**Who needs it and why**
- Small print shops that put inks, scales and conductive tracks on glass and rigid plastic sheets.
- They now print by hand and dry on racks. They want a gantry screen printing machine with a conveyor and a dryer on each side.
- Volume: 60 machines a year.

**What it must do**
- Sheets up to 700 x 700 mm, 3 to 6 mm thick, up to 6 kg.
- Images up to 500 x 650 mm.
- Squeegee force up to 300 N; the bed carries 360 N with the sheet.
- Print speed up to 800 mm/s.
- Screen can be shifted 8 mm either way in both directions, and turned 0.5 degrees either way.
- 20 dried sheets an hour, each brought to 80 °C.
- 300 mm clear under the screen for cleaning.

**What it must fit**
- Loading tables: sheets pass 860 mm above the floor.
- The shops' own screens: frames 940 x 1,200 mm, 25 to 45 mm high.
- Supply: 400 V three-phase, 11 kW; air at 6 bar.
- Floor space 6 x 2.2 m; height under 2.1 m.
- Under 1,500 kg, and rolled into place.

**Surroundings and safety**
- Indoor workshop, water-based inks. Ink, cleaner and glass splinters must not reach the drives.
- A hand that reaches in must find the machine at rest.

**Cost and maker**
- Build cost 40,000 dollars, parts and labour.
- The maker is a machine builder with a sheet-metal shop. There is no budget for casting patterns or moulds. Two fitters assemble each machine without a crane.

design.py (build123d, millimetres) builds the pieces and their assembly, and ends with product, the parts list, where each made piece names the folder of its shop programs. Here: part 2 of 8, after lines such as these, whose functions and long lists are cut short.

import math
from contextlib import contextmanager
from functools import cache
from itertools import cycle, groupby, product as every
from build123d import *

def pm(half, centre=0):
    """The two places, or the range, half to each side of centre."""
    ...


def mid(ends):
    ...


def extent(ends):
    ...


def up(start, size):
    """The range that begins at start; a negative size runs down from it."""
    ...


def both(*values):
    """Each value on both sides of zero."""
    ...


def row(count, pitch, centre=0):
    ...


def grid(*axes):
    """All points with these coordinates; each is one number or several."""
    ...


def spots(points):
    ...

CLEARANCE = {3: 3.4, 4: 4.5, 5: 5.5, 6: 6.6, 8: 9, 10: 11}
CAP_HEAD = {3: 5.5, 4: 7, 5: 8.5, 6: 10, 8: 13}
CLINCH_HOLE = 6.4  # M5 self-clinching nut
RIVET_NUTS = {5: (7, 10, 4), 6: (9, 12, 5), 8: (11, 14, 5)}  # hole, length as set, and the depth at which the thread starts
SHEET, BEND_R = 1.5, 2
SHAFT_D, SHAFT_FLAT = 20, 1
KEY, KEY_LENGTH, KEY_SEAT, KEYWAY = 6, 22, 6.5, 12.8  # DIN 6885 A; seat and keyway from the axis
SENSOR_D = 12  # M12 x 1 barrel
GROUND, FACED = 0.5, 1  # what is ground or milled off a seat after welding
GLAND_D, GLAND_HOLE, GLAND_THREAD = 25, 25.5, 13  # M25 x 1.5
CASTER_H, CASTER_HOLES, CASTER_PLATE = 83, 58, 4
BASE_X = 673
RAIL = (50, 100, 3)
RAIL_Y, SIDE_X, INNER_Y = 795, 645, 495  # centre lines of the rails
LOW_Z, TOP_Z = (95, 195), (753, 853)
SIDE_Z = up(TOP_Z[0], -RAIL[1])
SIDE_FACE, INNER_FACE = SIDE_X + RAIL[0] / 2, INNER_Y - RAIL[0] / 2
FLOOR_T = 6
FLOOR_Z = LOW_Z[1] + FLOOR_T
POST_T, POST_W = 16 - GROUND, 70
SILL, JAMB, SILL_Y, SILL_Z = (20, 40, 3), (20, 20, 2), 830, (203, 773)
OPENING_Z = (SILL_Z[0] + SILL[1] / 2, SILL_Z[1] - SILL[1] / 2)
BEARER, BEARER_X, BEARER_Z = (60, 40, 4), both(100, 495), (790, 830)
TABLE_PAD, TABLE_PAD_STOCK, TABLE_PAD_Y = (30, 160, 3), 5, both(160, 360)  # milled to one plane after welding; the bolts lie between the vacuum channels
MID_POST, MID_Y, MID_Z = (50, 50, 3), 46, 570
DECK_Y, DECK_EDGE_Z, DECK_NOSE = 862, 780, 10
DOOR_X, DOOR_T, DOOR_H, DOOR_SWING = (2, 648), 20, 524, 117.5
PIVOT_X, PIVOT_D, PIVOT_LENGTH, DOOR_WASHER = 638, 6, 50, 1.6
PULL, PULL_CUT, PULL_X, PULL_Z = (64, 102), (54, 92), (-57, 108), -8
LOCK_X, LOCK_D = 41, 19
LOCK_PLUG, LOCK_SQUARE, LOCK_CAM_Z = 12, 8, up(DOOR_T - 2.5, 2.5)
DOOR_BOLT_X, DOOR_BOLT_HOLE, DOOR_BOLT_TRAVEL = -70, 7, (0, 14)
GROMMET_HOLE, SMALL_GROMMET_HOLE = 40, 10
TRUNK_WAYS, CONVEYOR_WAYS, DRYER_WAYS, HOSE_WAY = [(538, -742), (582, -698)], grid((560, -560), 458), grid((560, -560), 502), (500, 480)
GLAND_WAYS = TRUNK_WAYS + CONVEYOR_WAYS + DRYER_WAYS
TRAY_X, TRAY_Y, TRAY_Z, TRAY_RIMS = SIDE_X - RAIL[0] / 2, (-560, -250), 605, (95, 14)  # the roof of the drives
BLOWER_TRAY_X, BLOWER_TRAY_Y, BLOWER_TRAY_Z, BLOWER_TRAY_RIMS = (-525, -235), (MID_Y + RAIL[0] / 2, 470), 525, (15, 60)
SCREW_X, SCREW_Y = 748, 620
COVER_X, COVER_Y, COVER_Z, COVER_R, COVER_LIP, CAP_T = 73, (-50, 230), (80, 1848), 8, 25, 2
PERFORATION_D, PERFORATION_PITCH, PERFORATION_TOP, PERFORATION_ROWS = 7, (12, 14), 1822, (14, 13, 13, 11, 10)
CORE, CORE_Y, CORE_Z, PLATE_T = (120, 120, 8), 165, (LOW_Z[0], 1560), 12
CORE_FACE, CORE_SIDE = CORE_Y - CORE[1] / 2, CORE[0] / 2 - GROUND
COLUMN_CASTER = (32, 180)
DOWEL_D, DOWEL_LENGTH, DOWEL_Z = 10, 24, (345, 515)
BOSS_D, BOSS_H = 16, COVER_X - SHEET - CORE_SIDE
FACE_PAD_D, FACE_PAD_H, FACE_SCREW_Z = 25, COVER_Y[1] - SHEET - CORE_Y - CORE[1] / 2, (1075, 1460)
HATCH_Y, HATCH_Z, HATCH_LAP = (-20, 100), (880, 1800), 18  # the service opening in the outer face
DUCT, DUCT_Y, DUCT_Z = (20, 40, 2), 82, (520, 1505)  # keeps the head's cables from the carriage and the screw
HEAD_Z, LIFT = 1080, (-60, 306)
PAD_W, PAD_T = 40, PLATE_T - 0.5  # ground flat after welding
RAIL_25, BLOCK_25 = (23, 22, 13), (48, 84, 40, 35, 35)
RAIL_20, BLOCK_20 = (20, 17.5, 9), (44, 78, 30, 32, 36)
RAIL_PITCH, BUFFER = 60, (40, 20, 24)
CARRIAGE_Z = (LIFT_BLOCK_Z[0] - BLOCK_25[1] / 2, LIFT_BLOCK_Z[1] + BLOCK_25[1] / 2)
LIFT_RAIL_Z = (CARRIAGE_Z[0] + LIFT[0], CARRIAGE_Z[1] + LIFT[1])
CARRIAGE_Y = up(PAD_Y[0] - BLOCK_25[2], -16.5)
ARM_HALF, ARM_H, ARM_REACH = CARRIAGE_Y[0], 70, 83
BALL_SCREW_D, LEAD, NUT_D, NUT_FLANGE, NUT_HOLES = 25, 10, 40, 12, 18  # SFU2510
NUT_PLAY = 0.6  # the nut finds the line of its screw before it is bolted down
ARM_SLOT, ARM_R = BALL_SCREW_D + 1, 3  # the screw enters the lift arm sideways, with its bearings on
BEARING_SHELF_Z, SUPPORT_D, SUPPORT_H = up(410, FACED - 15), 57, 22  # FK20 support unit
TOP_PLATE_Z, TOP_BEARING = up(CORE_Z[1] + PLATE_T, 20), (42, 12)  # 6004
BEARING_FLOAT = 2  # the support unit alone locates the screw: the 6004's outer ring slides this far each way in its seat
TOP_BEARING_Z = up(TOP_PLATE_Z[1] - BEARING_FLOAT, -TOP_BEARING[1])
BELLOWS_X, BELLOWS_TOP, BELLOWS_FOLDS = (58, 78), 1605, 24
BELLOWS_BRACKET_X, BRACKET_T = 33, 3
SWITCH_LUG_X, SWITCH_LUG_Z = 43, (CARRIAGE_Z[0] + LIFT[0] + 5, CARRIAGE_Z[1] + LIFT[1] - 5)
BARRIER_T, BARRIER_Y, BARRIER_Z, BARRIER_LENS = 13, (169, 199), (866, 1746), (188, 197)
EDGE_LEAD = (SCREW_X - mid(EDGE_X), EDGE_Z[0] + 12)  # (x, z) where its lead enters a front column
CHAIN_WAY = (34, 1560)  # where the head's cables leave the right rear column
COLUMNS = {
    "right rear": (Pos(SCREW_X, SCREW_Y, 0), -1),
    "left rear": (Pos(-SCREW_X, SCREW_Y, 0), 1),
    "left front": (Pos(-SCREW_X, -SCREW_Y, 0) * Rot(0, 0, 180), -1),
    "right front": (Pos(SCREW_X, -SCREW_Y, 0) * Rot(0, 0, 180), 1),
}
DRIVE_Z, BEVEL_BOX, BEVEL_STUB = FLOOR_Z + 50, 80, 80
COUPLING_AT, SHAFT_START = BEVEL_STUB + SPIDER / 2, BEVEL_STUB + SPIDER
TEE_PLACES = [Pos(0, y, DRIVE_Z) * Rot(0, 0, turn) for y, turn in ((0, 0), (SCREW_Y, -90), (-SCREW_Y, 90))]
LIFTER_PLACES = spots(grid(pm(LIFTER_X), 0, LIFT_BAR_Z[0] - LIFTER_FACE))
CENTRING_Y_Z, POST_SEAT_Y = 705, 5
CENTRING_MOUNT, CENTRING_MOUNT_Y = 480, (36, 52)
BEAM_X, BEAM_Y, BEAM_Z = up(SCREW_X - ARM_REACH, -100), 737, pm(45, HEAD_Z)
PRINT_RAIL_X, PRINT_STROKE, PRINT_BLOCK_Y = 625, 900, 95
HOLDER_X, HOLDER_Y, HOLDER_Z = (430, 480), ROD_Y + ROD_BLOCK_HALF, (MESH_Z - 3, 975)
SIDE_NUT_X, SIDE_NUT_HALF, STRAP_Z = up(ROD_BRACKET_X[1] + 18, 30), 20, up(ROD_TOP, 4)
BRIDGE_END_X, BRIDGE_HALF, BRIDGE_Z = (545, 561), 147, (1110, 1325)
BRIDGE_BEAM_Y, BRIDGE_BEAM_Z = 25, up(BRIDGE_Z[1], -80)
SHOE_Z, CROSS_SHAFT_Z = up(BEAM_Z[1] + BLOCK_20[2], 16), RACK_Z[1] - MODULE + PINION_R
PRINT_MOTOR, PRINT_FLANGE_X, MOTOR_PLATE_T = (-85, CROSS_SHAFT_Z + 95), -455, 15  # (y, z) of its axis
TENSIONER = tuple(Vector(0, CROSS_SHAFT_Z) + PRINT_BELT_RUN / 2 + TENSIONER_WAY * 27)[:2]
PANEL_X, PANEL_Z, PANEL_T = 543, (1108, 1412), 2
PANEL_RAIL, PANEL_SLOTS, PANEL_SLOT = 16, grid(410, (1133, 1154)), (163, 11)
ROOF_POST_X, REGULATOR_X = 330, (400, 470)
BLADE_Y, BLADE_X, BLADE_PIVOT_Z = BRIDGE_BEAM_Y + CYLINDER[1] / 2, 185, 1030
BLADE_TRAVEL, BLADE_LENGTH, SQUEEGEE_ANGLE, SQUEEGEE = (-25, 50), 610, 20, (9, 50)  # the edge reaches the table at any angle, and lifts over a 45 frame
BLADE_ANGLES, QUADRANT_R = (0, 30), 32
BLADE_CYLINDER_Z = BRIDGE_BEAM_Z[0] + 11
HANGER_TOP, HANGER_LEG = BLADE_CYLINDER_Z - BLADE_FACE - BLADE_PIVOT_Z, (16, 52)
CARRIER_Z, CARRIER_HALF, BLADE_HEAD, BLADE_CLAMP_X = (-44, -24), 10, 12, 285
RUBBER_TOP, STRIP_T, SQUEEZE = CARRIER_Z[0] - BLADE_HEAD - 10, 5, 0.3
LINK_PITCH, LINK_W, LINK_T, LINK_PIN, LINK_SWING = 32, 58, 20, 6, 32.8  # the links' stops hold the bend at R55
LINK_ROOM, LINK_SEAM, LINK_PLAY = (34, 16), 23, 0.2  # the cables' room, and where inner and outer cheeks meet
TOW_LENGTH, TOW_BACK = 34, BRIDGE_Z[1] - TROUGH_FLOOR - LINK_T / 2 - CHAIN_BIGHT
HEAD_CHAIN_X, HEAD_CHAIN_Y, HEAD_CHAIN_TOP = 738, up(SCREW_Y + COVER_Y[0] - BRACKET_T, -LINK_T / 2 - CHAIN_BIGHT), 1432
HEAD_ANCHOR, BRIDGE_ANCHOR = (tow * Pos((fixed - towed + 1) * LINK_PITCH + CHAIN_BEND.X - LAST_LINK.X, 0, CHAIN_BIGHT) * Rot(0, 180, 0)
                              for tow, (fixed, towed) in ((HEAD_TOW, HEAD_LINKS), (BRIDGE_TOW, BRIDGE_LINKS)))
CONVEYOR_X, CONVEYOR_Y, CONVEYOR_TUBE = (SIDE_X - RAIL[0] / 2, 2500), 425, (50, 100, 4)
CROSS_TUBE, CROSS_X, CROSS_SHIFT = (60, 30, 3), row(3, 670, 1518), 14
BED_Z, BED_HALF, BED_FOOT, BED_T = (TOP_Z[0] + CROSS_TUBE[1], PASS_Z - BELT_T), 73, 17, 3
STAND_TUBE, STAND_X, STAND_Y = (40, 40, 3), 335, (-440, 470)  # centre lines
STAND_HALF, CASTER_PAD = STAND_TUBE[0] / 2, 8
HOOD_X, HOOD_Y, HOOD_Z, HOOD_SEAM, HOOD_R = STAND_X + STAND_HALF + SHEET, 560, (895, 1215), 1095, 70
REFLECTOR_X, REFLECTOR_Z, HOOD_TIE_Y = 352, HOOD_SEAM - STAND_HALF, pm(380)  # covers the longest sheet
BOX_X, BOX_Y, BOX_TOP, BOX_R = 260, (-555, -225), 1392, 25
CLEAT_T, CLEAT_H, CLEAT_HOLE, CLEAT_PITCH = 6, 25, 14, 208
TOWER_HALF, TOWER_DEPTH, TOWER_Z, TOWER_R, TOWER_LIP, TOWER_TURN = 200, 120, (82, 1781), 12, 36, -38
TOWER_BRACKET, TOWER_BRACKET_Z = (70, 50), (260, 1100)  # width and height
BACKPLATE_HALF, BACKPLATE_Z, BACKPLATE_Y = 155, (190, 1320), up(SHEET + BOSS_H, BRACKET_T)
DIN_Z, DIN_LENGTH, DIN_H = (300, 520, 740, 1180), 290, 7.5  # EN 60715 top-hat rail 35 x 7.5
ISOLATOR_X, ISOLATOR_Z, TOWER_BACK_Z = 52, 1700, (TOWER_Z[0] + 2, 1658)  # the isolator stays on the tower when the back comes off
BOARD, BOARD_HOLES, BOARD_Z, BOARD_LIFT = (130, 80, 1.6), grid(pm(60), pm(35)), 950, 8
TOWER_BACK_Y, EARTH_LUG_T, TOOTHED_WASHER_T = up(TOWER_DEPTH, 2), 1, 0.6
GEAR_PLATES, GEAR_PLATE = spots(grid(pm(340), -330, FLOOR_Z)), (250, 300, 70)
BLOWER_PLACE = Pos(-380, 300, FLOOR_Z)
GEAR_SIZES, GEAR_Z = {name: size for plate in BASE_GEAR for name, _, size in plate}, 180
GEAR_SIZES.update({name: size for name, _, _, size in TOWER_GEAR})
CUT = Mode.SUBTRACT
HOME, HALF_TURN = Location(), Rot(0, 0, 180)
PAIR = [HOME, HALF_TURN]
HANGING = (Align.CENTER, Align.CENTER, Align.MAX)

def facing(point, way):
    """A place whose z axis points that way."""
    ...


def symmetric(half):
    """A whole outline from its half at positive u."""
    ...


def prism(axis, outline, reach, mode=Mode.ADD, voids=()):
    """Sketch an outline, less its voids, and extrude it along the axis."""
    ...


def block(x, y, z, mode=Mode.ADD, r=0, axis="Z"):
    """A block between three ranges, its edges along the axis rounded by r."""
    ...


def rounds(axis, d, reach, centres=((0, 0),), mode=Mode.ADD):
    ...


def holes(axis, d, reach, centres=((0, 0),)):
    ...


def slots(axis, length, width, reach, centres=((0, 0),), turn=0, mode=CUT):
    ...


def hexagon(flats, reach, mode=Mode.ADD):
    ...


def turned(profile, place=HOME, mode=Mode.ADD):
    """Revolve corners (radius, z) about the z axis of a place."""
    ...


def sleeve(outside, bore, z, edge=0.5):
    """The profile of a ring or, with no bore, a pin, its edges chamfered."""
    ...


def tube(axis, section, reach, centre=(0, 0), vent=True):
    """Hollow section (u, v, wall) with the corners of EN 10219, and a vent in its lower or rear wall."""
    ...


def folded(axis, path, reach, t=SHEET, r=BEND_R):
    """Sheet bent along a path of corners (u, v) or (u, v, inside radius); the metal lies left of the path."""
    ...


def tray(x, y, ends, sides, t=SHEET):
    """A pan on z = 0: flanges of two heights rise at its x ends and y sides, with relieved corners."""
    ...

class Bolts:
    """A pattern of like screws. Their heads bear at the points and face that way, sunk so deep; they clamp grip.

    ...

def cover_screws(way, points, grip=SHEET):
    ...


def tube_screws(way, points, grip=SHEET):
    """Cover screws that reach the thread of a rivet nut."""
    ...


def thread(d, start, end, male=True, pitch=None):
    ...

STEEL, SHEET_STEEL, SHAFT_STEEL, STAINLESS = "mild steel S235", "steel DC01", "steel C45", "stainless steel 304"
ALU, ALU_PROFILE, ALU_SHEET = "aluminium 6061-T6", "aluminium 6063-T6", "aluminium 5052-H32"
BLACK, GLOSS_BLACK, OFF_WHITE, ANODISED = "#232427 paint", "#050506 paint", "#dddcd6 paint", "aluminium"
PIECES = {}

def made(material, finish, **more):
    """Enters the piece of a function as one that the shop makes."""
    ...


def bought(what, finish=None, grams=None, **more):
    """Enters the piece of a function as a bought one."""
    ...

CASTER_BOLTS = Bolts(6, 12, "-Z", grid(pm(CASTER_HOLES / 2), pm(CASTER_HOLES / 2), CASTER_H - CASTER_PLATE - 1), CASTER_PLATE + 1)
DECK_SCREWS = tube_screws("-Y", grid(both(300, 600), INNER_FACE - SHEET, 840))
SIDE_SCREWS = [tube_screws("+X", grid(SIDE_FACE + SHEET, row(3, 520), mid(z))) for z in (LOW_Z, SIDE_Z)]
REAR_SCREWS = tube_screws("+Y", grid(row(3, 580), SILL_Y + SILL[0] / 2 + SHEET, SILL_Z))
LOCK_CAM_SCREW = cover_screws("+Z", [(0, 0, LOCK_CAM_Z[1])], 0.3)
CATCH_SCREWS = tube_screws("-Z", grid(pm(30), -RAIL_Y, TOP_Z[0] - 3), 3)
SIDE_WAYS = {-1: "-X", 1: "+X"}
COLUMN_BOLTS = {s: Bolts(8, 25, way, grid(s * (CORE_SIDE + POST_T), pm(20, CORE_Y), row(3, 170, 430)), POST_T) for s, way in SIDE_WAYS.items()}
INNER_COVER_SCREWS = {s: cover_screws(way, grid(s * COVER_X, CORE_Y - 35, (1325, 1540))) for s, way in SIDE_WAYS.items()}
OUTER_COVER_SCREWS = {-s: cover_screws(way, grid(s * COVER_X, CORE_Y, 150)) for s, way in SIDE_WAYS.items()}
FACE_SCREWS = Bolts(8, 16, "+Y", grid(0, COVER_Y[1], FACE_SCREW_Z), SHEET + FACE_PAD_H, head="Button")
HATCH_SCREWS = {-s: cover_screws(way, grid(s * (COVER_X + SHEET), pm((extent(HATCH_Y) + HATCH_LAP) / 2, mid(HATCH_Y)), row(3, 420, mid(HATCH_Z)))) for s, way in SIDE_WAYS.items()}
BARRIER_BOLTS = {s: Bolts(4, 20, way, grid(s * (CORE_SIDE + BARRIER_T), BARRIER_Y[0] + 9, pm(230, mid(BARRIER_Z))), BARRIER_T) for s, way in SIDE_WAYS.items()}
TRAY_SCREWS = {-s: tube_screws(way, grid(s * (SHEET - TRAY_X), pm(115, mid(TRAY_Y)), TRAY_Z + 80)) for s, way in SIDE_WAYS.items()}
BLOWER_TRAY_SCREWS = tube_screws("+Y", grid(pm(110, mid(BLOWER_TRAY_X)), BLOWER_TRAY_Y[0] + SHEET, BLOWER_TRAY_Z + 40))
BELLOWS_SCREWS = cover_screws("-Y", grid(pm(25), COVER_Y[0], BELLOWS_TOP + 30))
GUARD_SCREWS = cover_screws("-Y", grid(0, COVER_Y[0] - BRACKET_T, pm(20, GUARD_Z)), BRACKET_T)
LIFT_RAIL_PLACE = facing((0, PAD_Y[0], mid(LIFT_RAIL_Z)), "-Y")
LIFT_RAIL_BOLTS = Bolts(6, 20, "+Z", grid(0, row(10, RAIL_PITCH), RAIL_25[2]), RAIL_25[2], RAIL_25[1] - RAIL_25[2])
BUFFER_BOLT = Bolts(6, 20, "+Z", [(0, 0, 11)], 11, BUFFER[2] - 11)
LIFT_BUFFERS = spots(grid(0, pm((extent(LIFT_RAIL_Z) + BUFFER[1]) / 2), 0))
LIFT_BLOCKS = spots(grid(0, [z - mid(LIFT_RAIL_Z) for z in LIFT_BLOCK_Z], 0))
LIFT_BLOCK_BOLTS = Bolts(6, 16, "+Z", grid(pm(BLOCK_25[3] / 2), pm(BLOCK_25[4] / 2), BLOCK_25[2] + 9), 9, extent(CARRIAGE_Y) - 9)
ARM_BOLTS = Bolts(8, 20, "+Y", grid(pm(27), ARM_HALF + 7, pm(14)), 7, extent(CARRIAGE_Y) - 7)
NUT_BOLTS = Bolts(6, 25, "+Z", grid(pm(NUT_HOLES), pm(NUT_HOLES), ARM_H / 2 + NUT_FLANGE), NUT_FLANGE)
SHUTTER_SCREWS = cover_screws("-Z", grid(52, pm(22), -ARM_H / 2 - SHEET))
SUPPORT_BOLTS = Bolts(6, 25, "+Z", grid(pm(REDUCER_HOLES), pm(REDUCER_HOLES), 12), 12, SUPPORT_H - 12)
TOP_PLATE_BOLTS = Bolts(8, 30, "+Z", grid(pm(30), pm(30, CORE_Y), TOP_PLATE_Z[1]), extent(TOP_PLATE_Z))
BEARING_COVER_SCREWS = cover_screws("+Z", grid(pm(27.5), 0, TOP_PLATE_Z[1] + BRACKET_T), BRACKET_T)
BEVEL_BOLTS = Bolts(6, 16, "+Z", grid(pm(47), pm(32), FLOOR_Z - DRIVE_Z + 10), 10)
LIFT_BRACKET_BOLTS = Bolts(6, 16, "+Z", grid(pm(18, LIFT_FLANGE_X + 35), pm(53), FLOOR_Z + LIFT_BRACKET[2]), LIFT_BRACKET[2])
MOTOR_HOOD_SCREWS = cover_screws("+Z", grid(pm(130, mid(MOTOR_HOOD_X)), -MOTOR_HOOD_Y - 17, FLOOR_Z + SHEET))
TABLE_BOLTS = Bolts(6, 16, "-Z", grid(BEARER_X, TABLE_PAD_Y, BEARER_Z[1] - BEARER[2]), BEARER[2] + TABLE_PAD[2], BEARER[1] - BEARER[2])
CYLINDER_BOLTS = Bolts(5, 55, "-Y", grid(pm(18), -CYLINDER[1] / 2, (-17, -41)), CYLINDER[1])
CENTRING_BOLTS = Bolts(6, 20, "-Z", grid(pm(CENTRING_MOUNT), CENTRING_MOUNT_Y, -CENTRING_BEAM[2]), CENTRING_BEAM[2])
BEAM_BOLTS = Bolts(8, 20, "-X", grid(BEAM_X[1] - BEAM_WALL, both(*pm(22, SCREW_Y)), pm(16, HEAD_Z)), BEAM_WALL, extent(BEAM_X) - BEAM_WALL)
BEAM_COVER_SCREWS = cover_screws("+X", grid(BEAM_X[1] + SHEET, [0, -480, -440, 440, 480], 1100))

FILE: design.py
SIDE_NUT_BOLTS = Bolts(5, 50, "+Z", grid(458, pm(13), STRAP_Z[1]), STRAP_Z[1] - HOLDER_Z[1])
PRINT_BLOCK_BOLTS = Bolts(5, 16, "+Z", grid(pm(BLOCK_20[3] / 2), pm(BLOCK_20[4] / 2), BLOCK_20[2] + 10), 10, 6)
PRINT_BLOCKS = spots(grid(PRINT_RAIL_X, pm(PRINT_BLOCK_Y), BEAM_Z[1]))
SHOE_BOLTS = Bolts(6, 30, "-X", grid(BRIDGE_END_X[0], both(65, 115), mid(SHOE_Z)), extent(BRIDGE_END_X))
BRIDGE_BEAM_BOLTS = Bolts(6, 25, "+X", grid(BRIDGE_END_X[0] + 9, pm(17), pm(32, mid(BRIDGE_BEAM_Z))), 9, 7)
PANEL_RAIL_BOLTS = Bolts(5, 20, "+X", grid(BRIDGE_END_X[0] + 10, pm(BRIDGE_HALF - PANEL_RAIL / 2), BRIDGE_Z[0] + PANEL_RAIL / 2), 10, 6)
BRIDGE_BEARING, PULLEY_BEARING = (Pos(x, 0, CROSS_SHAFT_Z) * Rot(0, 0, -90) for x in (BRIDGE_END_X[0], PRINT_FLANGE_X))
MOTOR_PLATE_BOLTS = Bolts(6, 60, "+Y", grid(PRINT_FLANGE_X + MOTOR_PLATE_T / 2, BRIDGE_BEAM_Y, pm(16, mid(BRIDGE_BEAM_Z))), 2 * BRIDGE_BEAM_Y)
TENSIONER_BOLT = Bolts(8, 25, "-X", [(PRINT_FLANGE_X, *TENSIONER)], MOTOR_PLATE_T)
PRINT_REDUCER_PLACE = facing((PRINT_FLANGE_X, *PRINT_MOTOR), "+X")
KEY_SCREW = Bolts(6, 6, "+Z", [(0, 0, KEY_SEAT + KEY + 6)], 0, head="Set")
PANEL_LOW_SCREWS = cover_screws("-Y", grid(both(162, 495), -BRIDGE_HALF - PANEL_T, BRIDGE_Z[0] + PANEL_RAIL / 2), PANEL_T)
PANEL_TOP_SCREWS = cover_screws("-Y", grid(pm(393), -BRIDGE_HALF - PANEL_T, PANEL_Z[1] - 16), PANEL_T)
ROOF_SCREWS = cover_screws("+Z", grid(pm(ROOF_POST_X), 0, PANEL_Z[1]), PANEL_T)
ROOF_STUDS = Bolts(5, 8, "+Z", grid(pm(ROOF_POST_X), 0, BRIDGE_Z[1]), 0)
REGULATOR_SCREWS = cover_screws("-Y", grid(pm(26), -BRIDGE_BEAM_Y - 2, mid(BRIDGE_BEAM_Z)), 2)
BLADE_CYLINDERS = [Pos(x, -BLADE_Y, BLADE_CYLINDER_Z) * Rot(0, 180, 0) for x in pm(BLADE_X)]
TIE_BAR_BOLTS = Bolts(5, 16, "-Y", grid(pm(BLADE_X), -HANGER_LEG[1] / 2 - 6, 57), 6)
LEVER_STUD = Bolts(8, 30, "-X", [(BLADE_X - HANGER_LEG[0] / 2, 0, QUADRANT_R)], HANGER_LEG[0])
BLADE_PIN = Bolts(8, 13, "-X", [(BLADE_X + HANGER_LEG[0] / 2, 0, 0)], 0)
LUG_BOLTS = Bolts(5, 20, "-Z", grid(pm(9, BLADE_X + 26), 0, CARRIER_Z[1] - 11), 11, 9)
BLADE_CLAMP_BOLTS = Bolts(5, 20, "-Y", grid(pm(18), -CARRIER_HALF - 8, mid(CARRIER_Z)), 8)
THUMB_SCREW = Bolts(5, 20, "-Y", [(0, -CARRIER_HALF - 8, CARRIER_Z[0] - BLADE_HEAD / 2)], 8)
STRIP_SCREWS = Bolts(5, 20, "-Y", grid(row(6, 90), -SQUEEGEE[0] / 2 - STRIP_T, RUBBER_TOP - 8), STRIP_T + SQUEEGEE[0] - SQUEEZE)
END_LINK_BOLTS = Bolts(5, 25, "+Z", grid(0, pm(LINK_SEAM), LINK_T / 2), LINK_T)
TOW_END_SCREWS = cover_screws("+X", grid(TOW_LENGTH + BRACKET_T, pm(LINK_SEAM), 0), BRACKET_T)
TOW_BACK_SCREWS = cover_screws("-Z", grid(22, pm(LINK_SEAM), -TOW_BACK - BRACKET_T), BRACKET_T)
CHAIN_PLATE_SCREWS = cover_screws("-Y", grid(pm(22, 732), HEAD_CHAIN_Y[1], 1510), BRACKET_T)
CHAIN_POST_BOLTS = Bolts(5, 12, "+X", [p.position + (BRACKET_T, 0, 0) for p in BEAM_COVER_SCREWS.places[3:]], BRACKET_T)
CHAIN_ARM_BOLTS = Bolts(5, 12, "+Z", grid(mid(BRIDGE_END_X), (30, 56), BRIDGE_Z[1] + BRACKET_T), BRACKET_T)
DOCK_BOLTS = Bolts(6, 16, "+Z", grid(SIDE_X, pm(CONVEYOR_Y), TOP_Z[0] + CONVEYOR_TUBE[2]), CONVEYOR_TUBE[2], CONVEYOR_TUBE[1] - CONVEYOR_TUBE[2])
TAKE_UP_BOLTS = Bolts(8, 25, "-Y", grid((-52, 62), -11, 0), 11)
BED_SCREWS = tube_screws("+Z", grid(CROSS_X, pm(BED_HALF + BED_FOOT / 2), BED_Z[0] + BED_T), BED_T)
STAND_BOLTS = Bolts(6, 16, "-Z", grid(0, pm(150), TOP_Z[0] - STAND_TUBE[2]), STAND_TUBE[2], STAND_TUBE[1] - STAND_TUBE[2])
HOOD_SCREWS, LID_SCREWS = (tube_screws("+X", grid(HOOD_X, row(4, 270), z)) for z in pm(8, HOOD_SEAM))
HANDLE_SCREWS = cover_screws("-X", grid(HOOD_X - SHEET, pm(48), HOOD_SEAM + 32))
REFLECTOR_SCREWS = tube_screws("-Z", grid(pm(STAND_X - 70), HOOD_TIE_Y, REFLECTOR_Z - SHEET))
HOOD_FAN_SCREWS = cover_screws("-Z", [(-52.5, -52.5, -SHEET), (52.5, 52.5, -SHEET)])
BOX_SCREWS = {way: cover_screws(way, grid(row(3, CLEAT_PITCH), y, HOOD_Z[1] + CLEAT_HOLE)) for way, y in zip(("-Y", "+Y"), BOX_Y)}
BOX_SCREWS.update({way: cover_screws(way, grid(s * BOX_X, pm(110, mid(BOX_Y)), HOOD_Z[1] + CLEAT_HOLE)) for s, way in SIDE_WAYS.items()})
HOOD_FLOOR_SCREWS = cover_screws("-Z", grid(row(3, CLEAT_PITCH), SHEET + CLEAT_HOLE - HOOD_Y, HOOD_Z[0]), CAP_T)
BOX_FAN_SCREWS = Bolts(5, 10, "+Z", grid(pm(41), pm(41), 2), 2 + SHEET, head="Button")
RELAY_SCREWS = cover_screws("-Z", grid(pm(24), 0, -SHEET))
TOWER_BRACKET_BOLTS = Bolts(8, 25, "+X", grid(SCREW_X + CORE_SIDE + 15, pm(20, -SCREW_Y - CORE_Y), 0), 15, 80)
TOWER_BOLTS = Bolts(8, 20, "+X", grid(-TOWER_HALF + SHEET + FLOOR_T, 62, pm(16)), SHEET + FLOOR_T)
TOWER_BACK_SCREWS = cover_screws("+Y", grid(pm(TOWER_HALF - 26), TOWER_BACK_Y[1], row(4, 490, mid(TOWER_BACK_Z))), extent(TOWER_BACK_Y))
BACKPLATE_SCREWS = cover_screws("+Y", grid(pm(105), BACKPLATE_Y[1], (BACKPLATE_Z[0] + 15, 850, BACKPLATE_Z[1] - 20)), BRACKET_T)
DIN_SCREWS = cover_screws("+Y", grid(pm(DIN_LENGTH / 2 - 10), 1, 0), 1)
BOARD_PLACE = facing((0, BACKPLATE_Y[0] + BOARD_LIFT, BOARD_Z), "+Y")
BOARD_SCREWS = Bolts(3, 6, "+Z", [(x, y, BOARD[2]) for x, y in BOARD_HOLES], BOARD[2])
EARTH_GRIP = EARTH_LUG_T + TOOTHED_WASHER_T
EARTH_SCREW = cover_screws("+Y", [(-120, BACKPLATE_Y[1] + EARTH_GRIP, 240)], EARTH_GRIP)
BACK_EARTH_SCREW = cover_screws("-Y", [(50, TOWER_DEPTH - BOSS_H - EARTH_GRIP, 220)], EARTH_GRIP)
BASE_EARTH_SCREW = cover_screws("+Z", [(470, -430, FLOOR_Z + EARTH_GRIP)], EARTH_GRIP)
DRYER_EARTHS = {
    "stand": cover_screws("+Z", [(-220, HOOD_TIE_Y[0], HOOD_SEAM + STAND_HALF + BOSS_H + EARTH_GRIP)], EARTH_GRIP),
    "lid": cover_screws("+Z", [(140, -370, HOOD_Z[1] + BOSS_H + EARTH_GRIP)], EARTH_GRIP),
    "box": cover_screws("-Z", [(140, -385, BOX_TOP - SHEET - BOSS_H - EARTH_GRIP)], EARTH_GRIP),
}
GEAR_PLATE_BOLTS = Bolts(6, 12, "+Z", grid(row(3, 180), 40, BRACKET_T), BRACKET_T)

BLOWER_BOLTS = Bolts(6, 20, "+Z", grid(pm(85), pm(50), 14), 14)


def gear_screws(name):
    return cover_screws("-Y", grid(0, -3, pm(GEAR_SIZES[name][1] / 2 + 8)), 3)


# ---------------------------------------------------------------- standard parts
def make_screw(head, d, length):
    with BuildPart() as part:
        rounds("Z", d, (-length, 0))
        if head == "Cap":
            rounds("Z", CAP_HEAD[d], (0, d))
        elif head == "Button":
            turned([(0, 0), (0.95 * d, 0), (0.95 * d, 0.1 * d), (0.8 * d, 0.3 * d), (0.4 * d, 0.55 * d), (0, 0.55 * d)])
        elif head == "Countersunk":
            Cone(d / 2, 1.12 * d, 0.62 * d, align=HANGING)
        top = {"Cap": d, "Button": 0.55 * d}.get(head, 0)
        hexagon((0.8 if head == "Cap" else 0.5) * d, up(top, -0.5 * d), CUT)
    return part.part


@bought("CLINCH M5")
def make_clinch_nut():
    with BuildPart() as part:
        turned([(2.5, -0.9), (CLINCH_HOLE / 2, -0.9), (CLINCH_HOLE / 2, 0), (4.35, 0), (4.35, 2), (2.5, 2)])
    return part.part


def rivet_nut(d):
    """Its flush head and the bulge behind the wall are left out"""
    hole, length, start = RIVET_NUTS[d]
    with BuildPart() as part:
        rounds("Z", hole, (-length, 0))
        holes("Z", d, (-length, 0))
        holes("Z", CLEARANCE[d], (-start, 0))
    return part.part


def bought_rivet_nut(d):
    _, length, start = RIVET_NUTS[d]
    return bought(f"knurled steel rivet nut M{d}, flush head", "zinc steel", material="steel", threads=[thread(d, (0, 0, -start), (0, 0, -length), male=False)])


@bought_rivet_nut(5)
def make_small_rivet_nut():
    return rivet_nut(5)


@bought_rivet_nut(6)
def make_medium_rivet_nut():
    return rivet_nut(6)


@bought_rivet_nut(8)
def make_large_rivet_nut():
    return rivet_nut(8)


@bought("lock nut M12 x 1 for sensors", "nickel", 4, material="brass", threads=[thread(SENSOR_D, (0, 0, 0), (0, 0, 4), False, 1)])
def make_sensor_nut():
    with BuildPart() as part:
        hexagon(17, (0, 4))
        holes("Z", SENSOR_D, (0, 4))
    return part.part


@bought("levelling caster GD-60F, 250 kg", "#e6dfc8 paint", 620, material="aluminium")
def make_caster():
    with BuildPart() as part:
        block(pm(36.5), pm(36.5), up(CASTER_H, -CASTER_BOLTS.grip), r=6)
        rounds("Z", 56, (66, CASTER_H - CASTER_PLATE))
        prism("Y", [(-40, 14, 6), (42, 14, 6), (42, 42, 14), (26, 66), (-30, 66), (-40, 52, 8)], pm(23))
        block((-28, 12), pm(23), (38, 56), CUT, r=4, axis="Y")  # window for the levelling wheel
        holes("Z", 12, (14, 38), [(-8, 0)])
        block((14, 42), pm(13), (14, 46), CUT)
        CASTER_BOLTS.clear()
    return part.part


@bought(PIECES["Caster"]["bought"], "#4a2418 plastic", 230, material="PA6")
def make_caster_foot():
    """The caster's pad, levelling wheel and running wheel, as one piece with the pad wound down"""
    with BuildPart() as part:
        turned([(0, 0), (24, 0), (24, 8), (18, 13), (6, 13), (6, 40), (19, 40), (19, 54), (0, 54)], Pos(-8, 0, 0))
        rounds("Y", 34, pm(12.5), [(32, 24)])
        block((-8, 30), pm(4), (8, 13))
    return part.part


@bought("short inductive limit switch M12, 24 V PNP, 4 mm on all metals", "nickel", 12, material="brass", threads=[thread(SENSOR_D, (0, 0, 0), (0, 0, 22), pitch=1)])
def make_limit_switch():
    with BuildPart() as part:
        turned(sleeve(SENSOR_D, 0, (0, 22)))
    return part.part


def grommet(hole, wall):
    r = hole / 2
    with BuildPart() as part:
        turned([(r - wall, -7), (r, -7), (r, 0), (r + wall, 0), (r + wall - 1, 2), (r - wall, 2)])
    return part.part


@bought("rubber cable grommet for a 40 mm hole", "black rubber", 8, material="rubber")
def make_grommet():
    return grommet(GROMMET_HOLE, 3)


@bought("rubber cable grommet for a 10 mm hole", "black rubber", 1, material="rubber")
def make_small_grommet():
    return grommet(SMALL_GROMMET_HOLE, 2)


def shaft(reach, flats=(), keys=()):
    """Bright bar along Y, with flats for set screws and seats for keys on its top."""
    with BuildPart() as part:
        turned(sleeve(SHAFT_D, 0, reach), facing((0, 0, 0), "+Y"))
        for y in flats:
            block(pm(SHAFT_D), pm(8, y), (SHAFT_D / 2 - SHAFT_FLAT, SHAFT_D), CUT)
        if keys:
            slots("Z", KEY_LENGTH, KEY, (KEY_SEAT, SHAFT_D), grid(0, keys), turn=90)
    return part.part


# ---------------------------------------------------------------- base cabinet
@made(STEEL, BLACK)
def make_long_rail():
    with BuildPart() as part:
        tube("X", RAIL, pm(BASE_X))
        CATCH_SCREWS.rivet(RAIL[2], at=Pos(0, -RAIL_Y, mid(TOP_Z)))
    return part.part


@made(STEEL, BLACK)
def make_lower_side_rail():
    with BuildPart() as part:
        tube("Y", RAIL, pm(RAIL_Y - RAIL[0] / 2))
        SIDE_SCREWS[0].rivet(RAIL[2], at=Pos(SIDE_X, 0, mid(LOW_Z)))
    return part.part


@made(STEEL, BLACK)
def make_upper_side_rail():
    with BuildPart() as part:
        tube("Y", RAIL, pm(RAIL_Y + 10), vent=False)
        for bolts in (SIDE_SCREWS[1], DOCK_BOLTS):
            bolts.rivet(RAIL[2], at=Pos(SIDE_X, 0, mid(SIDE_Z)))
        for side, screws in TRAY_SCREWS.items():
            screws.rivet(RAIL[2], at=PAIR[side < 0] * Pos(SIDE_X, 0, mid(SIDE_Z)))
    return part.part


@made(STEEL, BLACK)
def make_inner_rail():
    with BuildPart() as part:
        tube("X", RAIL, pm(SIDE_FACE), vent=False)
        DECK_SCREWS.rivet(RAIL[2], at=Pos(0, INNER_Y, mid(TOP_Z)))
    return part.part


@made(STEEL, BLACK)
def make_corner_post():
    """Flat bar that takes a column on its +x face, which is ground plumb after welding."""
    seat = Pos(-CORE_SIDE - POST_T / 2, CORE_Y, 0)
    with BuildPart() as part:
        block(pm(POST_T / 2), pm(POST_W / 2), (LOW_Z[0], TOP_Z[1]))
        COLUMN_BOLTS[-1].clear(at=seat)
        holes("X", DOWEL_D, pm(POST_T), grid(0, DOWEL_Z))
    return part.part


@made(STEEL, BLACK)
def make_table_bearer():
    with BuildPart() as part:
        tube("Y", BEARER, pm(INNER_FACE), (0, mid(BEARER_Z)), vent=False)
        TABLE_BOLTS.clear(at=Pos(BEARER_X[-1], 0, 0))
        for x in BEARER_X[::3]:
            CENTRING_BOLTS.rivet(BEARER[2], at=Pos(x, 0, -BEARER_Z[0]))
    return part.part


@made(STEEL, BLACK)
def make_table_pad():
    w, length, t = TABLE_PAD
    with BuildPart() as part:
        block(pm(w / 2), pm(length / 2), (0, t), r=4)
        holes("Z", CLEARANCE[8], (0, t))  # wide, as it is welded on by hand
    return part.part


@made(STEEL, BLACK)
def make_mid_post():
    with BuildPart() as part:
        tube("Z", MID_POST, (FLOOR_Z, SIDE_Z[0]))
    return part.part


@made(STEEL, BLACK)
def make_mid_rail():
    with BuildPart() as part:
        tube("X", RAIL, pm(SIDE_X - MID_POST[0] / 2), (MID_Y, MID_Z))
        BLOWER_TRAY_SCREWS.rivet(RAIL[2])
        for place in LIFTER_PLACES:
            CYLINDER_BOLTS.rivet(RAIL[2], at=place.inverse())
    return part.part


@made(STEEL, BLACK)
def make_centring_hanger():
    with BuildPart() as part:
        block(pm(20), pm(20), (0, TOP_Z[0] - CENTRING_Y_Z))
        CENTRING_BOLTS.tap(at=Pos(CENTRING_MOUNT, mid(CENTRING_MOUNT_Y), 0))
    return part.part


@made(STEEL, BLACK)
def make_sill():
    with BuildPart() as part:
        tube("X", SILL, pm(BASE_X), vent=False)
        holes("Z", PIVOT_D, pm(SILL[1]), grid(pm(PIVOT_X), 0))
        holes("Z", DOOR_BOLT_HOLE, (-SILL[1], 0), [(DOOR_BOLT_X, 0)])
        REAR_SCREWS.rivet(SILL[2], at=Pos(0, SILL_Y, SILL_Z[0]))
    return part.part


@made(STEEL, BLACK)
def make_jamb():
    with BuildPart() as part:
        tube("Z", JAMB, OPENING_Z)
    return part.part


@made(STEEL, BLACK)
def make_floor_plate():
    with BuildPart() as part:
        block(pm(SIDE_FACE), pm(RAIL_Y), (LOW_Z[1], FLOOR_Z), r=5)
        holes("Z", GROMMET_HOLE, (LOW_Z[1], FLOOR_Z), [HOSE_WAY])
        holes("Z", GLAND_HOLE, (LOW_Z[1], FLOOR_Z), GLAND_WAYS)
        for bolts, places in ((BEVEL_BOLTS, TEE_PLACES), (LIFT_BRACKET_BOLTS, [HOME]), (MOTOR_HOOD_SCREWS, [HOME]), (GEAR_PLATE_BOLTS, GEAR_PLATES), (BLOWER_BOLTS, [BLOWER_PLACE]), (BASE_EARTH_SCREW, [HOME])):
            for place in places:
                bolts.tap(FLOOR_T, at=place.inverse())
    return part.part


def caster_pad(t):
    with BuildPart() as part:
        block(pm(39), pm(39), up(CASTER_H, t), r=6)
        CASTER_BOLTS.tap(t)
    return part.part


@made(STEEL, BLACK)
def make_base_caster_pad():
    return caster_pad(LOW_Z[0] - CASTER_H)


@made(STAINLESS, "brushed stainless steel")
def make_deck():
    top, inner = TOP_Z[1] + SHEET, INNER_FACE - SHEET
    with BuildPart() as part:
        folded("X", [(DECK_Y - 16, DECK_EDGE_Z), (DECK_Y, DECK_EDGE_Z), (DECK_Y, top, DECK_NOSE), (inner, top), (inner, BEARER_Z[1] + 1)], pm(BASE_X - 0.5))
        DECK_SCREWS.clear()
    return part.part


@made(STAINLESS, "brushed stainless steel")
def make_drip_tray():
    """Keeps ink, solvent and splinters off the drives; its open corners drain clear of them."""
    with BuildPart() as part:
        tray(pm(TRAY_X), TRAY_Y, *TRAY_RIMS)
        for screws in TRAY_SCREWS.values():
            screws.clear(at=Pos(0, 0, TRAY_Z))
    return part.part


@made(STAINLESS, "brushed stainless steel")
def make_blower_tray():
    """Hangs on the mid rail and drains behind the blower, whose sides stay open to the air."""
    (left, right), (front, back), (ends, flange), relief = BLOWER_TRAY_X, BLOWER_TRAY_Y, BLOWER_TRAY_RIMS, BEND_R + SHEET + 1
    with BuildPart() as part:
        folded("Y", [(left, ends), (left, 0), (right, 0), (right, ends)], (front + relief, back))
        folded("X", [(front, flange), (front, 0), (back, 0)], (left + relief, right - relief))
        BLOWER_TRAY_SCREWS.clear(at=Pos(0, 0, BLOWER_TRAY_Z))
    return part.part


@made(SHEET_STEEL, OFF_WHITE)
def make_side_panel():
    with BuildPart() as part:
        block(up(SIDE_FACE, SHEET), pm(SCREW_Y + COVER_Y[0]), (LOW_Z[0] + 10, SIDE_Z[1] - 6), r=3, axis="X")
        for screws in SIDE_SCREWS:
            screws.clear()
    return part.part


@made(SHEET_STEEL, OFF_WHITE)
def make_rear_panel():
    y = up(SILL_Y + SILL[0] / 2, SHEET)
    with BuildPart() as part:
        block(pm(BASE_X - 2), y, (SILL_Z[0] - 12, SILL_Z[1] + 12), r=3, axis="Y")
        slots("Y", 160, 8, y, grid(pm(350), row(8, 22, 400)))  # air for the blower and the drives
        REAR_SCREWS.clear()
    return part.part


def door(side):
    """A pan that lies on its face; y runs down the door, and x is the machine's."""
    x = sorted(side * v for v in DOOR_X)
    with BuildPart() as part:
        tray(x, pm(DOOR_H / 2), DOOR_T - 4, DOOR_T)
        holes("Y", PIVOT_D + 0.3, pm(DOOR_H), [(side * PIVOT_X, DOOR_T / 2)])
        block(pm(PULL_CUT[0] / 2, PULL_X[side > 0]), pm(PULL_CUT[1] / 2, -PULL_Z), (0, SHEET), CUT, r=2)
        if side > 0:
            holes("Z", LOCK_D + 0.3, (0, SHEET), [(LOCK_X, -PULL_Z)])
        else:
            holes("Y", DOOR_BOLT_HOLE, (-DOOR_H, 0), [(DOOR_BOLT_X, DOOR_T / 2)])
    return part.part


@made(SHEET_STEEL, OFF_WHITE)
def make_left_door():
    return door(-1)


@made(SHEET_STEEL, OFF_WHITE)
def make_right_door():
    return door(1)


@bought("snap-in recessed pull 64 x 102", "#a9a8a2 plastic", 35, material="ABS")
def make_door_pull():
    w, h = (v / 2 for v in PULL_CUT)
    with BuildPart() as part:
        block(pm(PULL[0] / 2), pm(PULL[1] / 2), (-2.5, 0), r=4)
        block(pm(w - 0.1), pm(h - 0.1), (0, 17), r=3)
        prism("Y", symmetric([(w + 0.5, SHEET), (w - 0.1, 6)]), pm(10))  # barbs
        block(pm(w - 2), pm(h - 2), (-0.5, 15), CUT, r=2)
        block((-w + 8, w - 14), pm(h - 8), (-2.5, 0), CUT, r=3)
    return part.part


CAM_LOCK = "quarter-turn cabinet lock, 19 mm barrel"
DOOR_BOLT = "weld-on door bolt, 6 mm pin, 14 stroke, with a detent at each end"


@bought(CAM_LOCK, "chrome", 30, material="zinc", threads=[thread(LOCK_D, (0, 0, 0), (0, 0, 16), pitch=1)])
def make_door_lock():
    with BuildPart() as part:
        turned([(0, -4), (10, -4), (12, -2), (12, 0), (LOCK_D / 2, 0), (LOCK_D / 2, LOCK_CAM_Z[0] - 0.1), (0, LOCK_CAM_Z[0] - 0.1)])
        holes("Z", LOCK_PLUG + 0.1, (-4, LOCK_CAM_Z[0]))
        holes("Z", LOCK_PLUG + 3.1, (-4, -1.95))
    return part.part


@bought(CAM_LOCK, "chrome", 15, material="zinc", threads=LOCK_CAM_SCREW.threads(11))
def make_lock_plug():
    with BuildPart() as part:
        rounds("Z", LOCK_PLUG + 3, (-4, -2))
        rounds("Z", LOCK_PLUG, (-4, LOCK_CAM_Z[0]))
        block(pm(LOCK_SQUARE / 2), pm(LOCK_SQUARE / 2), (0, LOCK_CAM_Z[1] - LOCK_CAM_SCREW.grip))
        block(pm(1), pm(5), (-4, 4), CUT)
        LOCK_CAM_SCREW.tap(11)
    return part.part


@bought("flat lock cam, 55 long, 8 mm square hole", "zinc steel", 20, material="steel")
def make_lock_cam():
    """A quarter turn brings it behind the left door's flange."""
    with BuildPart() as part:
        block(pm(9), (-9, 55), LOCK_CAM_Z, r=4)
        block(pm(LOCK_SQUARE / 2), pm(LOCK_SQUARE / 2), LOCK_CAM_Z, CUT)
    return part.part


@bought(DOOR_BOLT, OFF_WHITE, 50, material="steel")
def make_door_bolt():
    """From the door's top edge downward."""
    with BuildPart() as part:
        block(pm(8), (10, 70), (SHEET, DOOR_T - 4))
        holes("Y", PIVOT_D + 0.1, (10, 70), [(0, DOOR_T / 2)])
        slots("Z", 5 + DOOR_BOLT_TRAVEL[1], 5.1, (DOOR_T / 2, DOOR_T), [(0, 45 - mid(DOOR_BOLT_TRAVEL))], turn=90)
    return part.part


@bought(DOOR_BOLT, "zinc steel", 18, material="steel")
def make_door_bolt_pin():
    with BuildPart() as part:
        turned(sleeve(PIVOT_D, 0, (0, 65), 1), facing((0, 0, DOOR_T / 2), "+Y"))
        rounds("Z", 5, (DOOR_T / 2, DOOR_T + 8), [(0, 45)])
    return part.part


@bought("lock nut M19 x 1", "zinc steel", 8, material="steel", threads=[thread(LOCK_D, (0, 0, 0), (0, 0, 4), False, 1)])
def make_lock_nut():
    with BuildPart() as part:
        hexagon(24, (0, 4))
        holes("Z", LOCK_D, (0, 4))
    return part.part


@bought("double magnetic door catch, 40 N", "black plastic", 60, material="magnet")
def make_door_catch():
    front = -SILL_Y + DOOR_T / 2
    with BuildPart() as part:
        block(pm(42), (front, -RAIL_Y + 10), up(TOP_Z[0], -CATCH_SCREWS.grip))
        block(pm(42), up(front, 16), up(TOP_Z[0], -14))
        CATCH_SCREWS.clear()
    return part.part


@bought(f"coiled spring pin ISO 8750, {PIVOT_D} x {PIVOT_LENGTH}", "blackened steel", 7, material="spring steel")
def make_door_pivot():
    """6.4 across when free; drawn at the size of its hole"""
    with BuildPart() as part:
        turned(sleeve(PIVOT_D, 3.6, (0, PIVOT_LENGTH), 0.4))
    return part.part


@bought("NYLON M6")
def make_door_washer():
    with BuildPart() as part:
        rounds("Z", 12, (0, DOOR_WASHER))
        holes("Z", 6.4, (0, DOOR_WASHER))
    return part.part


# ---------------------------------------------------------------- columns
@made(STEEL, BLACK)
def make_column_core():
    """Its sides are ground in one setting with the rail's pad; either can stand against the base."""
    with BuildPart() as part:
        tube("Z", CORE, CORE_Z, (0, CORE_Y), vent=False)
        for side in SIDE_WAYS:
            block(up(side * CORE_SIDE, side * GROUND), pm(CORE[1] / 2, CORE_Y), CORE_Z, CUT)
        for bolts in (*COLUMN_BOLTS.values(), *BARRIER_BOLTS.values(), FACE_SCREWS):
            bolts.tap(CORE[2])
        holes("X", DOWEL_D, pm(CORE[0]), grid(CORE_Y, DOWEL_Z))
        TOWER_BRACKET_BOLTS.tap(CORE[2], at=Pos(0, 0, -TOWER_BRACKET_Z[1]) * COLUMNS["right front"][0])
    return part.part


@made(STEEL, BLACK)
def make_column_foot():
    """Turned over for the other hand."""
    with BuildPart() as part:
        block(pm(70), pm(CORE[1] / 2 + 1, CORE_Y), pm(PLATE_T / 2), r=10)
        CASTER_BOLTS.tap(PLATE_T, at=Pos(-COLUMN_CASTER[0], -COLUMN_CASTER[1], CASTER_H + PLATE_T / 2))
    return part.part


@made(STEEL, BLACK)
def make_core_cap():
    with BuildPart() as part:
        block(pm(CORE[0] / 2 - 3), pm(CORE[1] / 2 - 3, CORE_Y), up(CORE_Z[1], PLATE_T), r=9)
        TOP_PLATE_BOLTS.tap(PLATE_T)
    return part.part


@made(STEEL, BLACK)
def make_rail_pad():
    with BuildPart() as part:
        block(pm(PAD_W / 2), pm(extent(LIFT_RAIL_Z) / 2 + 25), (-PAD_T, 0))
        LIFT_RAIL_BOLTS.tap(PAD_T)
        for place in LIFT_BUFFERS:
            BUFFER_BOLT.tap(PAD_T, at=place)
    return part.part


@made(STEEL, BLACK)
def make_gearbox_shelf():
    with BuildPart() as part:
        prism("Z", symmetric([(58, -43, 5), (58, 50, 10), (45, CORE_FACE)]), up(FLOOR_Z, FACED - PLATE_T))
        BEVEL_BOLTS.tap(PLATE_T, at=Pos(0, 0, -DRIVE_Z))
    return part.part


@made(STEEL, BLACK)
def make_bearing_shelf():
    t = extent(BEARING_SHELF_Z)
    with BuildPart() as part:
        prism("Z", symmetric([(39, -39, 8), (39, CORE_FACE)]), (-t, 0))
        holes("Z", SUPPORT_D, (-t, 0))
        SUPPORT_BOLTS.tap(t)
    return part.part


@made(STEEL, BLACK)
def make_cover_boss():
    with BuildPart() as part:
        rounds("Z", BOSS_D, (-BOSS_H, 0))
        holes("Z", 5, (-BOSS_H, 0))  # M5
    return part.part


@made(STEEL, BLACK)
def make_cover_pad():
    with BuildPart() as part:
        rounds("Z", FACE_PAD_D, (-FACE_PAD_H, 0))
        holes("Z", CLEARANCE[10], (-FACE_PAD_H, 0))
    return part.part


@made(STEEL, BLACK)
def make_switch_lug():
    y = mid(CARRIAGE_Y)
    with BuildPart() as part:
        prism("X", [(y - 14, -14, 4), (CORE_FACE, -14), (CORE_FACE, 14), (y - 14, 14, 4)], pm(FLOOR_T / 2))
        holes("X", SENSOR_D, pm(FLOOR_T), [(y, 0)])
    return part.part


DUCT_X = SWITCH_LUG_X + (FLOOR_T + DUCT[0]) / 2


@made(STEEL, BLACK)
def make_cable_duct():
    with BuildPart() as part:
        tube("Z", DUCT, DUCT_Z, (DUCT_X, DUCT_Y), vent=False)
    return part.part


@bought("slim safety light curtain 13 x 30 x 880, type 4, 14 mm resolution, 24 V, sender or receiver", "black paint", 480, material="aluminium")
def make_light_barrier():
    """Turned over for the other hand."""
    half = extent(BARRIER_Z) / 2
    with BuildPart() as part:
        block(up(CORE_SIDE, BARRIER_T), BARRIER_Y, pm(half), r=1.5)
        block(up(CORE_SIDE + BARRIER_T, -0.5), BARRIER_LENS, pm(half - 3), CUT)
        BARRIER_BOLTS[1].clear(at=Pos(0, 0, mid(BARRIER_Z)))
    return part.part


@bought(f"ISO2338 {DOWEL_D}x{DOWEL_LENGTH}")
def make_dowel():
    with BuildPart() as part:
        turned(sleeve(DOWEL_D, 0, (0, DOWEL_LENGTH), 1))
    return part.part


def guide_rail(size, length, bolts):
    """A profile rail along Y that stands on z = 0, waisted for the balls."""
    w, h = size[0] / 2, size[1]
    with BuildPart() as part:
        prism("Y", symmetric([(w, 0), (w, 0.3 * h), (0.75 * w, 0.45 * h), (0.75 * w, 0.6 * h), (w, 0.75 * h), (w, h)]), pm(length / 2))
        bolts.clear()
    return part.part


def guide_block(size, rail, bolts):
    width, length, top = size[:3]
    w, h, play = rail[0] / 2, rail[1], 0.05
    with BuildPart() as part:
        block(pm(width / 2), pm(0.35 * length), (0.25 * h, top))
        block(pm(width / 2 - 0.5), pm(length / 2), (0.25 * h, top - 1))  # ball returns and wipers
        groove = [(w + play, 0), (w + play, 0.3 * h), (0.75 * w + play, 0.45 * h), (0.75 * w + play, 0.6 * h), (w + play, 0.75 * h), (w + play, h + play)]
        prism("Y", symmetric(groove), pm(length / 2), CUT)
        bolts.tap(bolts.length - bolts.grip + 1.5)
    return part.part


LIFT_GUIDE = "profile rail HGR25 x 580 with two HGH25CA blocks"
BALL_SCREW = "ball screw SFU2510, 25 x 10 lead, with nut and machined ends"
SCREW_SUPPORT = "support unit FK20, paired angular contact bearings 7204 with lock nut"
# The two ends of a line shaft take gearboxes of opposite hand, so that all four screws turn alike
CORNER_BOX = "spiral bevel gearbox 1:1, 80 mm, L type, right hand: crown wheel opposite the output"
REVERSE_BOX = "spiral bevel gearbox 1:1, 80 mm, L type, left hand: crown wheel on the output side"
TEE_BOX = "spiral bevel gearbox 1:1, 80 mm, T type"


@bought(LIFT_GUIDE, "steel", 1860, material="steel")
def make_lift_rail():
    return guide_rail(RAIL_25, extent(LIFT_RAIL_Z), LIFT_RAIL_BOLTS)


@bought(LIFT_GUIDE, "steel", 510, material="steel", threads=LIFT_BLOCK_BOLTS.threads(8.5))
def make_lift_block():
    return guide_block(BLOCK_25, RAIL_25, LIFT_BLOCK_BOLTS)


@bought("polyurethane end buffer 40 x 20 x 24 with steel insert", "black plastic", 30, material="TPU")
def make_buffer():
    with BuildPart() as part:
        block(pm(BUFFER[0] / 2), pm(BUFFER[1] / 2), (0, BUFFER[2]), r=3)
        BUFFER_BOLT.clear()
    return part.part


@made(ALU, ANODISED)
def make_lift_plate():
    with BuildPart() as part:
        block(pm(ARM_HALF), CARRIAGE_Y, pm(extent(CARRIAGE_Z) / 2 - 1), r=4, axis="Y")
        ARM_BOLTS.clear()
        for place in LIFT_BLOCKS:
            LIFT_BLOCK_BOLTS.clear(at=(LIFT_RAIL_PLACE * place).inverse() * Pos(0, 0, HEAD_Z))
    return part.part


@made(ALU, ANODISED)
def make_lift_arm():
    """Carries the ball nut and a side beam. Tapped from both faces, it is turned over for the other hand."""
    left, right = pm(ARM_SLOT / 2)
    slot = [(left, -ARM_HALF, ARM_R), (left, 0), (right, 0), (right, -ARM_HALF, ARM_R)]
    corners = [(ARM_REACH, -ARM_HALF, ARM_R), (ARM_REACH, ARM_HALF, ARM_R), (-ARM_HALF, ARM_HALF, ARM_R), (-ARM_HALF, -ARM_HALF, ARM_R)]
    with BuildPart() as part:
        prism("Z", slot + corners, pm(ARM_H / 2))
        holes("Z", NUT_D + NUT_PLAY, pm(ARM_H / 2))
        for face in (HOME, Rot(180, 0, 0)):
            NUT_BOLTS.tap(at=face)
            SHUTTER_SCREWS.tap(at=face)
        ARM_BOLTS.tap()
        BEAM_BOLTS.tap(at=Pos(SCREW_X, SCREW_Y, HEAD_Z) * HALF_TURN)
    return part.part


@made(SHEET_STEEL, BLACK)
def make_slot_shutter():
    """Hangs under the lift arm and closes the column's slot as the head rises."""
    with BuildPart() as part:
        folded("Y", [(COVER_X - 4, -540), (COVER_X - 4, -ARM_H / 2), (42, -ARM_H / 2)], pm(ARM_HALF + 5))
        SHUTTER_SCREWS.clear()
    return part.part


@bought(BALL_SCREW, "steel", 4500, material="steel")
def make_ball_screw():
    with BuildPart() as part:
        turned(sleeve(SHAFT_D, 0, (DRIVE_Z + SHAFT_START, TOP_BEARING_Z[1] + 3)))
        rounds("Z", BALL_SCREW_D, (BEARING_SHELF_Z[1] + SUPPORT_H + 2, TOP_BEARING_Z[0]))
    return part.part


@bought(BALL_SCREW, "steel", 600, material="steel")
def make_ball_nut():
    with BuildPart() as part:
        rounds("Z", 62, up(ARM_H / 2, NUT_FLANGE))
        turned(sleeve(NUT_D - 0.04, 0, (-ARM_H / 2 - 3, ARM_H / 2 + 1)))
        holes("Z", BALL_SCREW_D + 0.1, pm(ARM_H))
        NUT_BOLTS.clear()
    return part.part


@bought(SCREW_SUPPORT, "blackened steel", 950, material="steel")
def make_screw_support():
    with BuildPart() as part:
        block(pm(34), pm(34), (0, SUPPORT_H), r=6)
        turned(sleeve(SUPPORT_D - 0.04, 0, (-24, 1)))
        holes("Z", 30.1, pm(40))
        SUPPORT_BOLTS.clear()
    return part.part

@bought(SCREW_SUPPORT, "steel", 220, material="steel")
def make_support_bearing_rings():
    with BuildPart() as part:
        turned([(SHAFT_D / 2, -33), (18, -33), (18, -24.05), (15, -24.05), (15, SUPPORT_H + 0.05), (18, SUPPORT_H + 0.05), (18, SUPPORT_H + 2), (SHAFT_D / 2, SUPPORT_H + 2)])
    return part.part


@made(ALU, ANODISED)
def make_top_plate():
    with BuildPart() as part:
        prism("Z", symmetric([(32, -32, 15), (43, CORE_FACE, 20), (43, CORE_Y + 45, 6)]), TOP_PLATE_Z)
        holes("Z", TOP_BEARING[0], (TOP_BEARING_Z[0] - BEARING_FLOAT, TOP_PLATE_Z[1]))
        holes("Z", TOP_BEARING[0] - 5, TOP_PLATE_Z)
        holes("Z", 10, TOP_PLATE_Z, [(0, CORE_Y)])  # M10 for the status lamp
        TOP_PLATE_BOLTS.clear()
        BEARING_COVER_SCREWS.tap()
    return part.part


@made(STEEL, "zinc steel")
def make_bearing_cover():
    z = up(TOP_PLATE_Z[1], BRACKET_T)
    with BuildPart() as part:
        slots("Z", 68, 48, z, mode=Mode.ADD)
        holes("Z", TOP_BEARING[0] - 5, z)
        BEARING_COVER_SCREWS.clear()
    return part.part


@bought("BEARING 6004")
def make_top_bearing_outer():
    with BuildPart() as part:
        rounds("Z", TOP_BEARING[0], (0, TOP_BEARING[1]))
        holes("Z", 27.6, (0, TOP_BEARING[1]))
    return part.part


@bought("BEARING 6004")
def make_top_bearing_inner():
    with BuildPart() as part:
        rounds("Z", 27, (0, TOP_BEARING[1]))
        holes("Z", SHAFT_D, (0, TOP_BEARING[1]))
    return part.part


@bought("three-colour LED status lamp 24 V 3 W", "white plastic", 160, material="PC", threads=[thread(10, (0, 0, 0), (0, 0, -14))])
def make_status_lamp():
    with BuildPart() as part:
        turned([(0, -14), (5, -14), (5, 0), (10, 0), (10, 80), (22, 84), (22, 200, 8), (0, 200)])
    return part.part


def perforation():
    """A staggered field of holes that runs out to a point below."""
    step, rise = PERFORATION_PITCH
    reach = len(PERFORATION_ROWS) - 1
    return [(k * step, PERFORATION_TOP - (n + k % 2 / 2) * rise) for k in range(-reach, reach + 1) for n in range(PERFORATION_ROWS[abs(k)])]


@cache
def column_cover(side):
    """Three faces of a column and a lip; it is open toward the head."""
    x, (near, far) = side * COVER_X, COVER_Y
    with BuildPart() as part:
        folded("Z", [(x, near), (-x, near), (-x, far), (x, far), (x, far - COVER_LIP)][::-side], COVER_Z, r=COVER_R)
        holes("Y", PERFORATION_D, up(far, -SHEET), perforation())
        block(pm(SHEET, -x), HATCH_Y, HATCH_Z, CUT, r=8, axis="X")
        HATCH_SCREWS[side].clinch()
        OUTER_COVER_SCREWS[side].clear()
        FACE_SCREWS.clear()
        BELLOWS_SCREWS.clear(at=Pos(-side * BELLOWS_BRACKET_X, 0, 0))
        GUARD_SCREWS.clinch()
    return part.part


def front_cover(side):
    with BuildPart() as part:
        add(column_cover(side))
        holes("Y", SMALL_GROMMET_HOLE, up(COVER_Y[0], SHEET), [(side * EDGE_LEAD[0], EDGE_LEAD[1])])
    return part.part


@made(SHEET_STEEL, BLACK)
def make_left_front_cover():
    return front_cover(-1)


@made(SHEET_STEEL, BLACK)
def make_left_rear_cover():
    return column_cover(1)


@made(SHEET_STEEL, BLACK)
def make_right_front_cover():
    with BuildPart() as part:
        add(front_cover(1))
        for z in TOWER_BRACKET_Z:
            block(up(-COVER_X, SHEET), pm(TOWER_BRACKET[0] / 2 + 2, CORE_Y), pm(TOWER_BRACKET[1] / 2 + 2, z), CUT, r=2, axis="X")
    return part.part


@made(SHEET_STEEL, BLACK)
def make_right_rear_cover():
    with BuildPart() as part:
        add(column_cover(-1))
        holes("Y", GROMMET_HOLE, up(COVER_Y[0], SHEET), [CHAIN_WAY])
        CHAIN_PLATE_SCREWS.clinch(at=COLUMNS["right rear"][0])
        END_LINK_BOLTS.bore(CLEARANCE[6], 0, END_LINK_BOLTS.length, at=HEAD_ANCHOR.inverse() * COLUMNS["right rear"][0])
    return part.part


@made(SHEET_STEEL, BLACK)
def make_inner_cover():
    near, far, slot = COVER_Y[0] + SHEET, COVER_Y[1] - COVER_LIP, ARM_HALF + 3
    low, lintel = TOP_Z[1] + 3, BELLOWS_TOP + BRACKET_T
    with BuildPart() as part:
        prism("X", [(slot, low), (far, low), (far, COVER_Z[1]), (near, COVER_Z[1]), (near, lintel), (slot, lintel, 2)], pm(SHEET / 2))
        block(pm(SHEET), *(pm(extent(reach) / 2 + 1.5, mid(reach)) for reach in (BARRIER_Y, BARRIER_Z)), CUT, r=1, axis="X")
        INNER_COVER_SCREWS[1].clear(at=Pos(COVER_X - SHEET / 2, 0, 0))
    return part.part


@made(SHEET_STEEL, BLACK)
def make_column_hatch():
    """Opens on the ball nut, the guide blocks, the limit switches and the lamp."""
    with BuildPart() as part:
        block(pm(SHEET / 2), *(pm(extent(reach) / 2 + HATCH_LAP, mid(reach)) for reach in (HATCH_Y, HATCH_Z)), r=8, axis="X")
        HATCH_SCREWS[-1].clear(at=Pos(COVER_X + SHEET / 2, 0, 0))
    return part.part


@made(SHEET_STEEL, BLACK)
def make_column_cap():
    r = COVER_R + SHEET
    with BuildPart() as part:
        prism("Z", [(-COVER_X, COVER_Y[0], r), (COVER_X, COVER_Y[0]), (COVER_X, COVER_Y[1], r), (-COVER_X, COVER_Y[1], r)], pm(CAP_T / 2))
    return part.part


@made(STEEL, BLACK)
def make_bellows_bracket():
    y = COVER_Y[0] + SHEET
    with BuildPart() as part:
        folded("X", [(y, BELLOWS_TOP + 42), (y, BELLOWS_TOP), (ARM_HALF, BELLOWS_TOP)], pm(36), BRACKET_T, BRACKET_T)
        BELLOWS_SCREWS.tap(BRACKET_T)
    return part.part
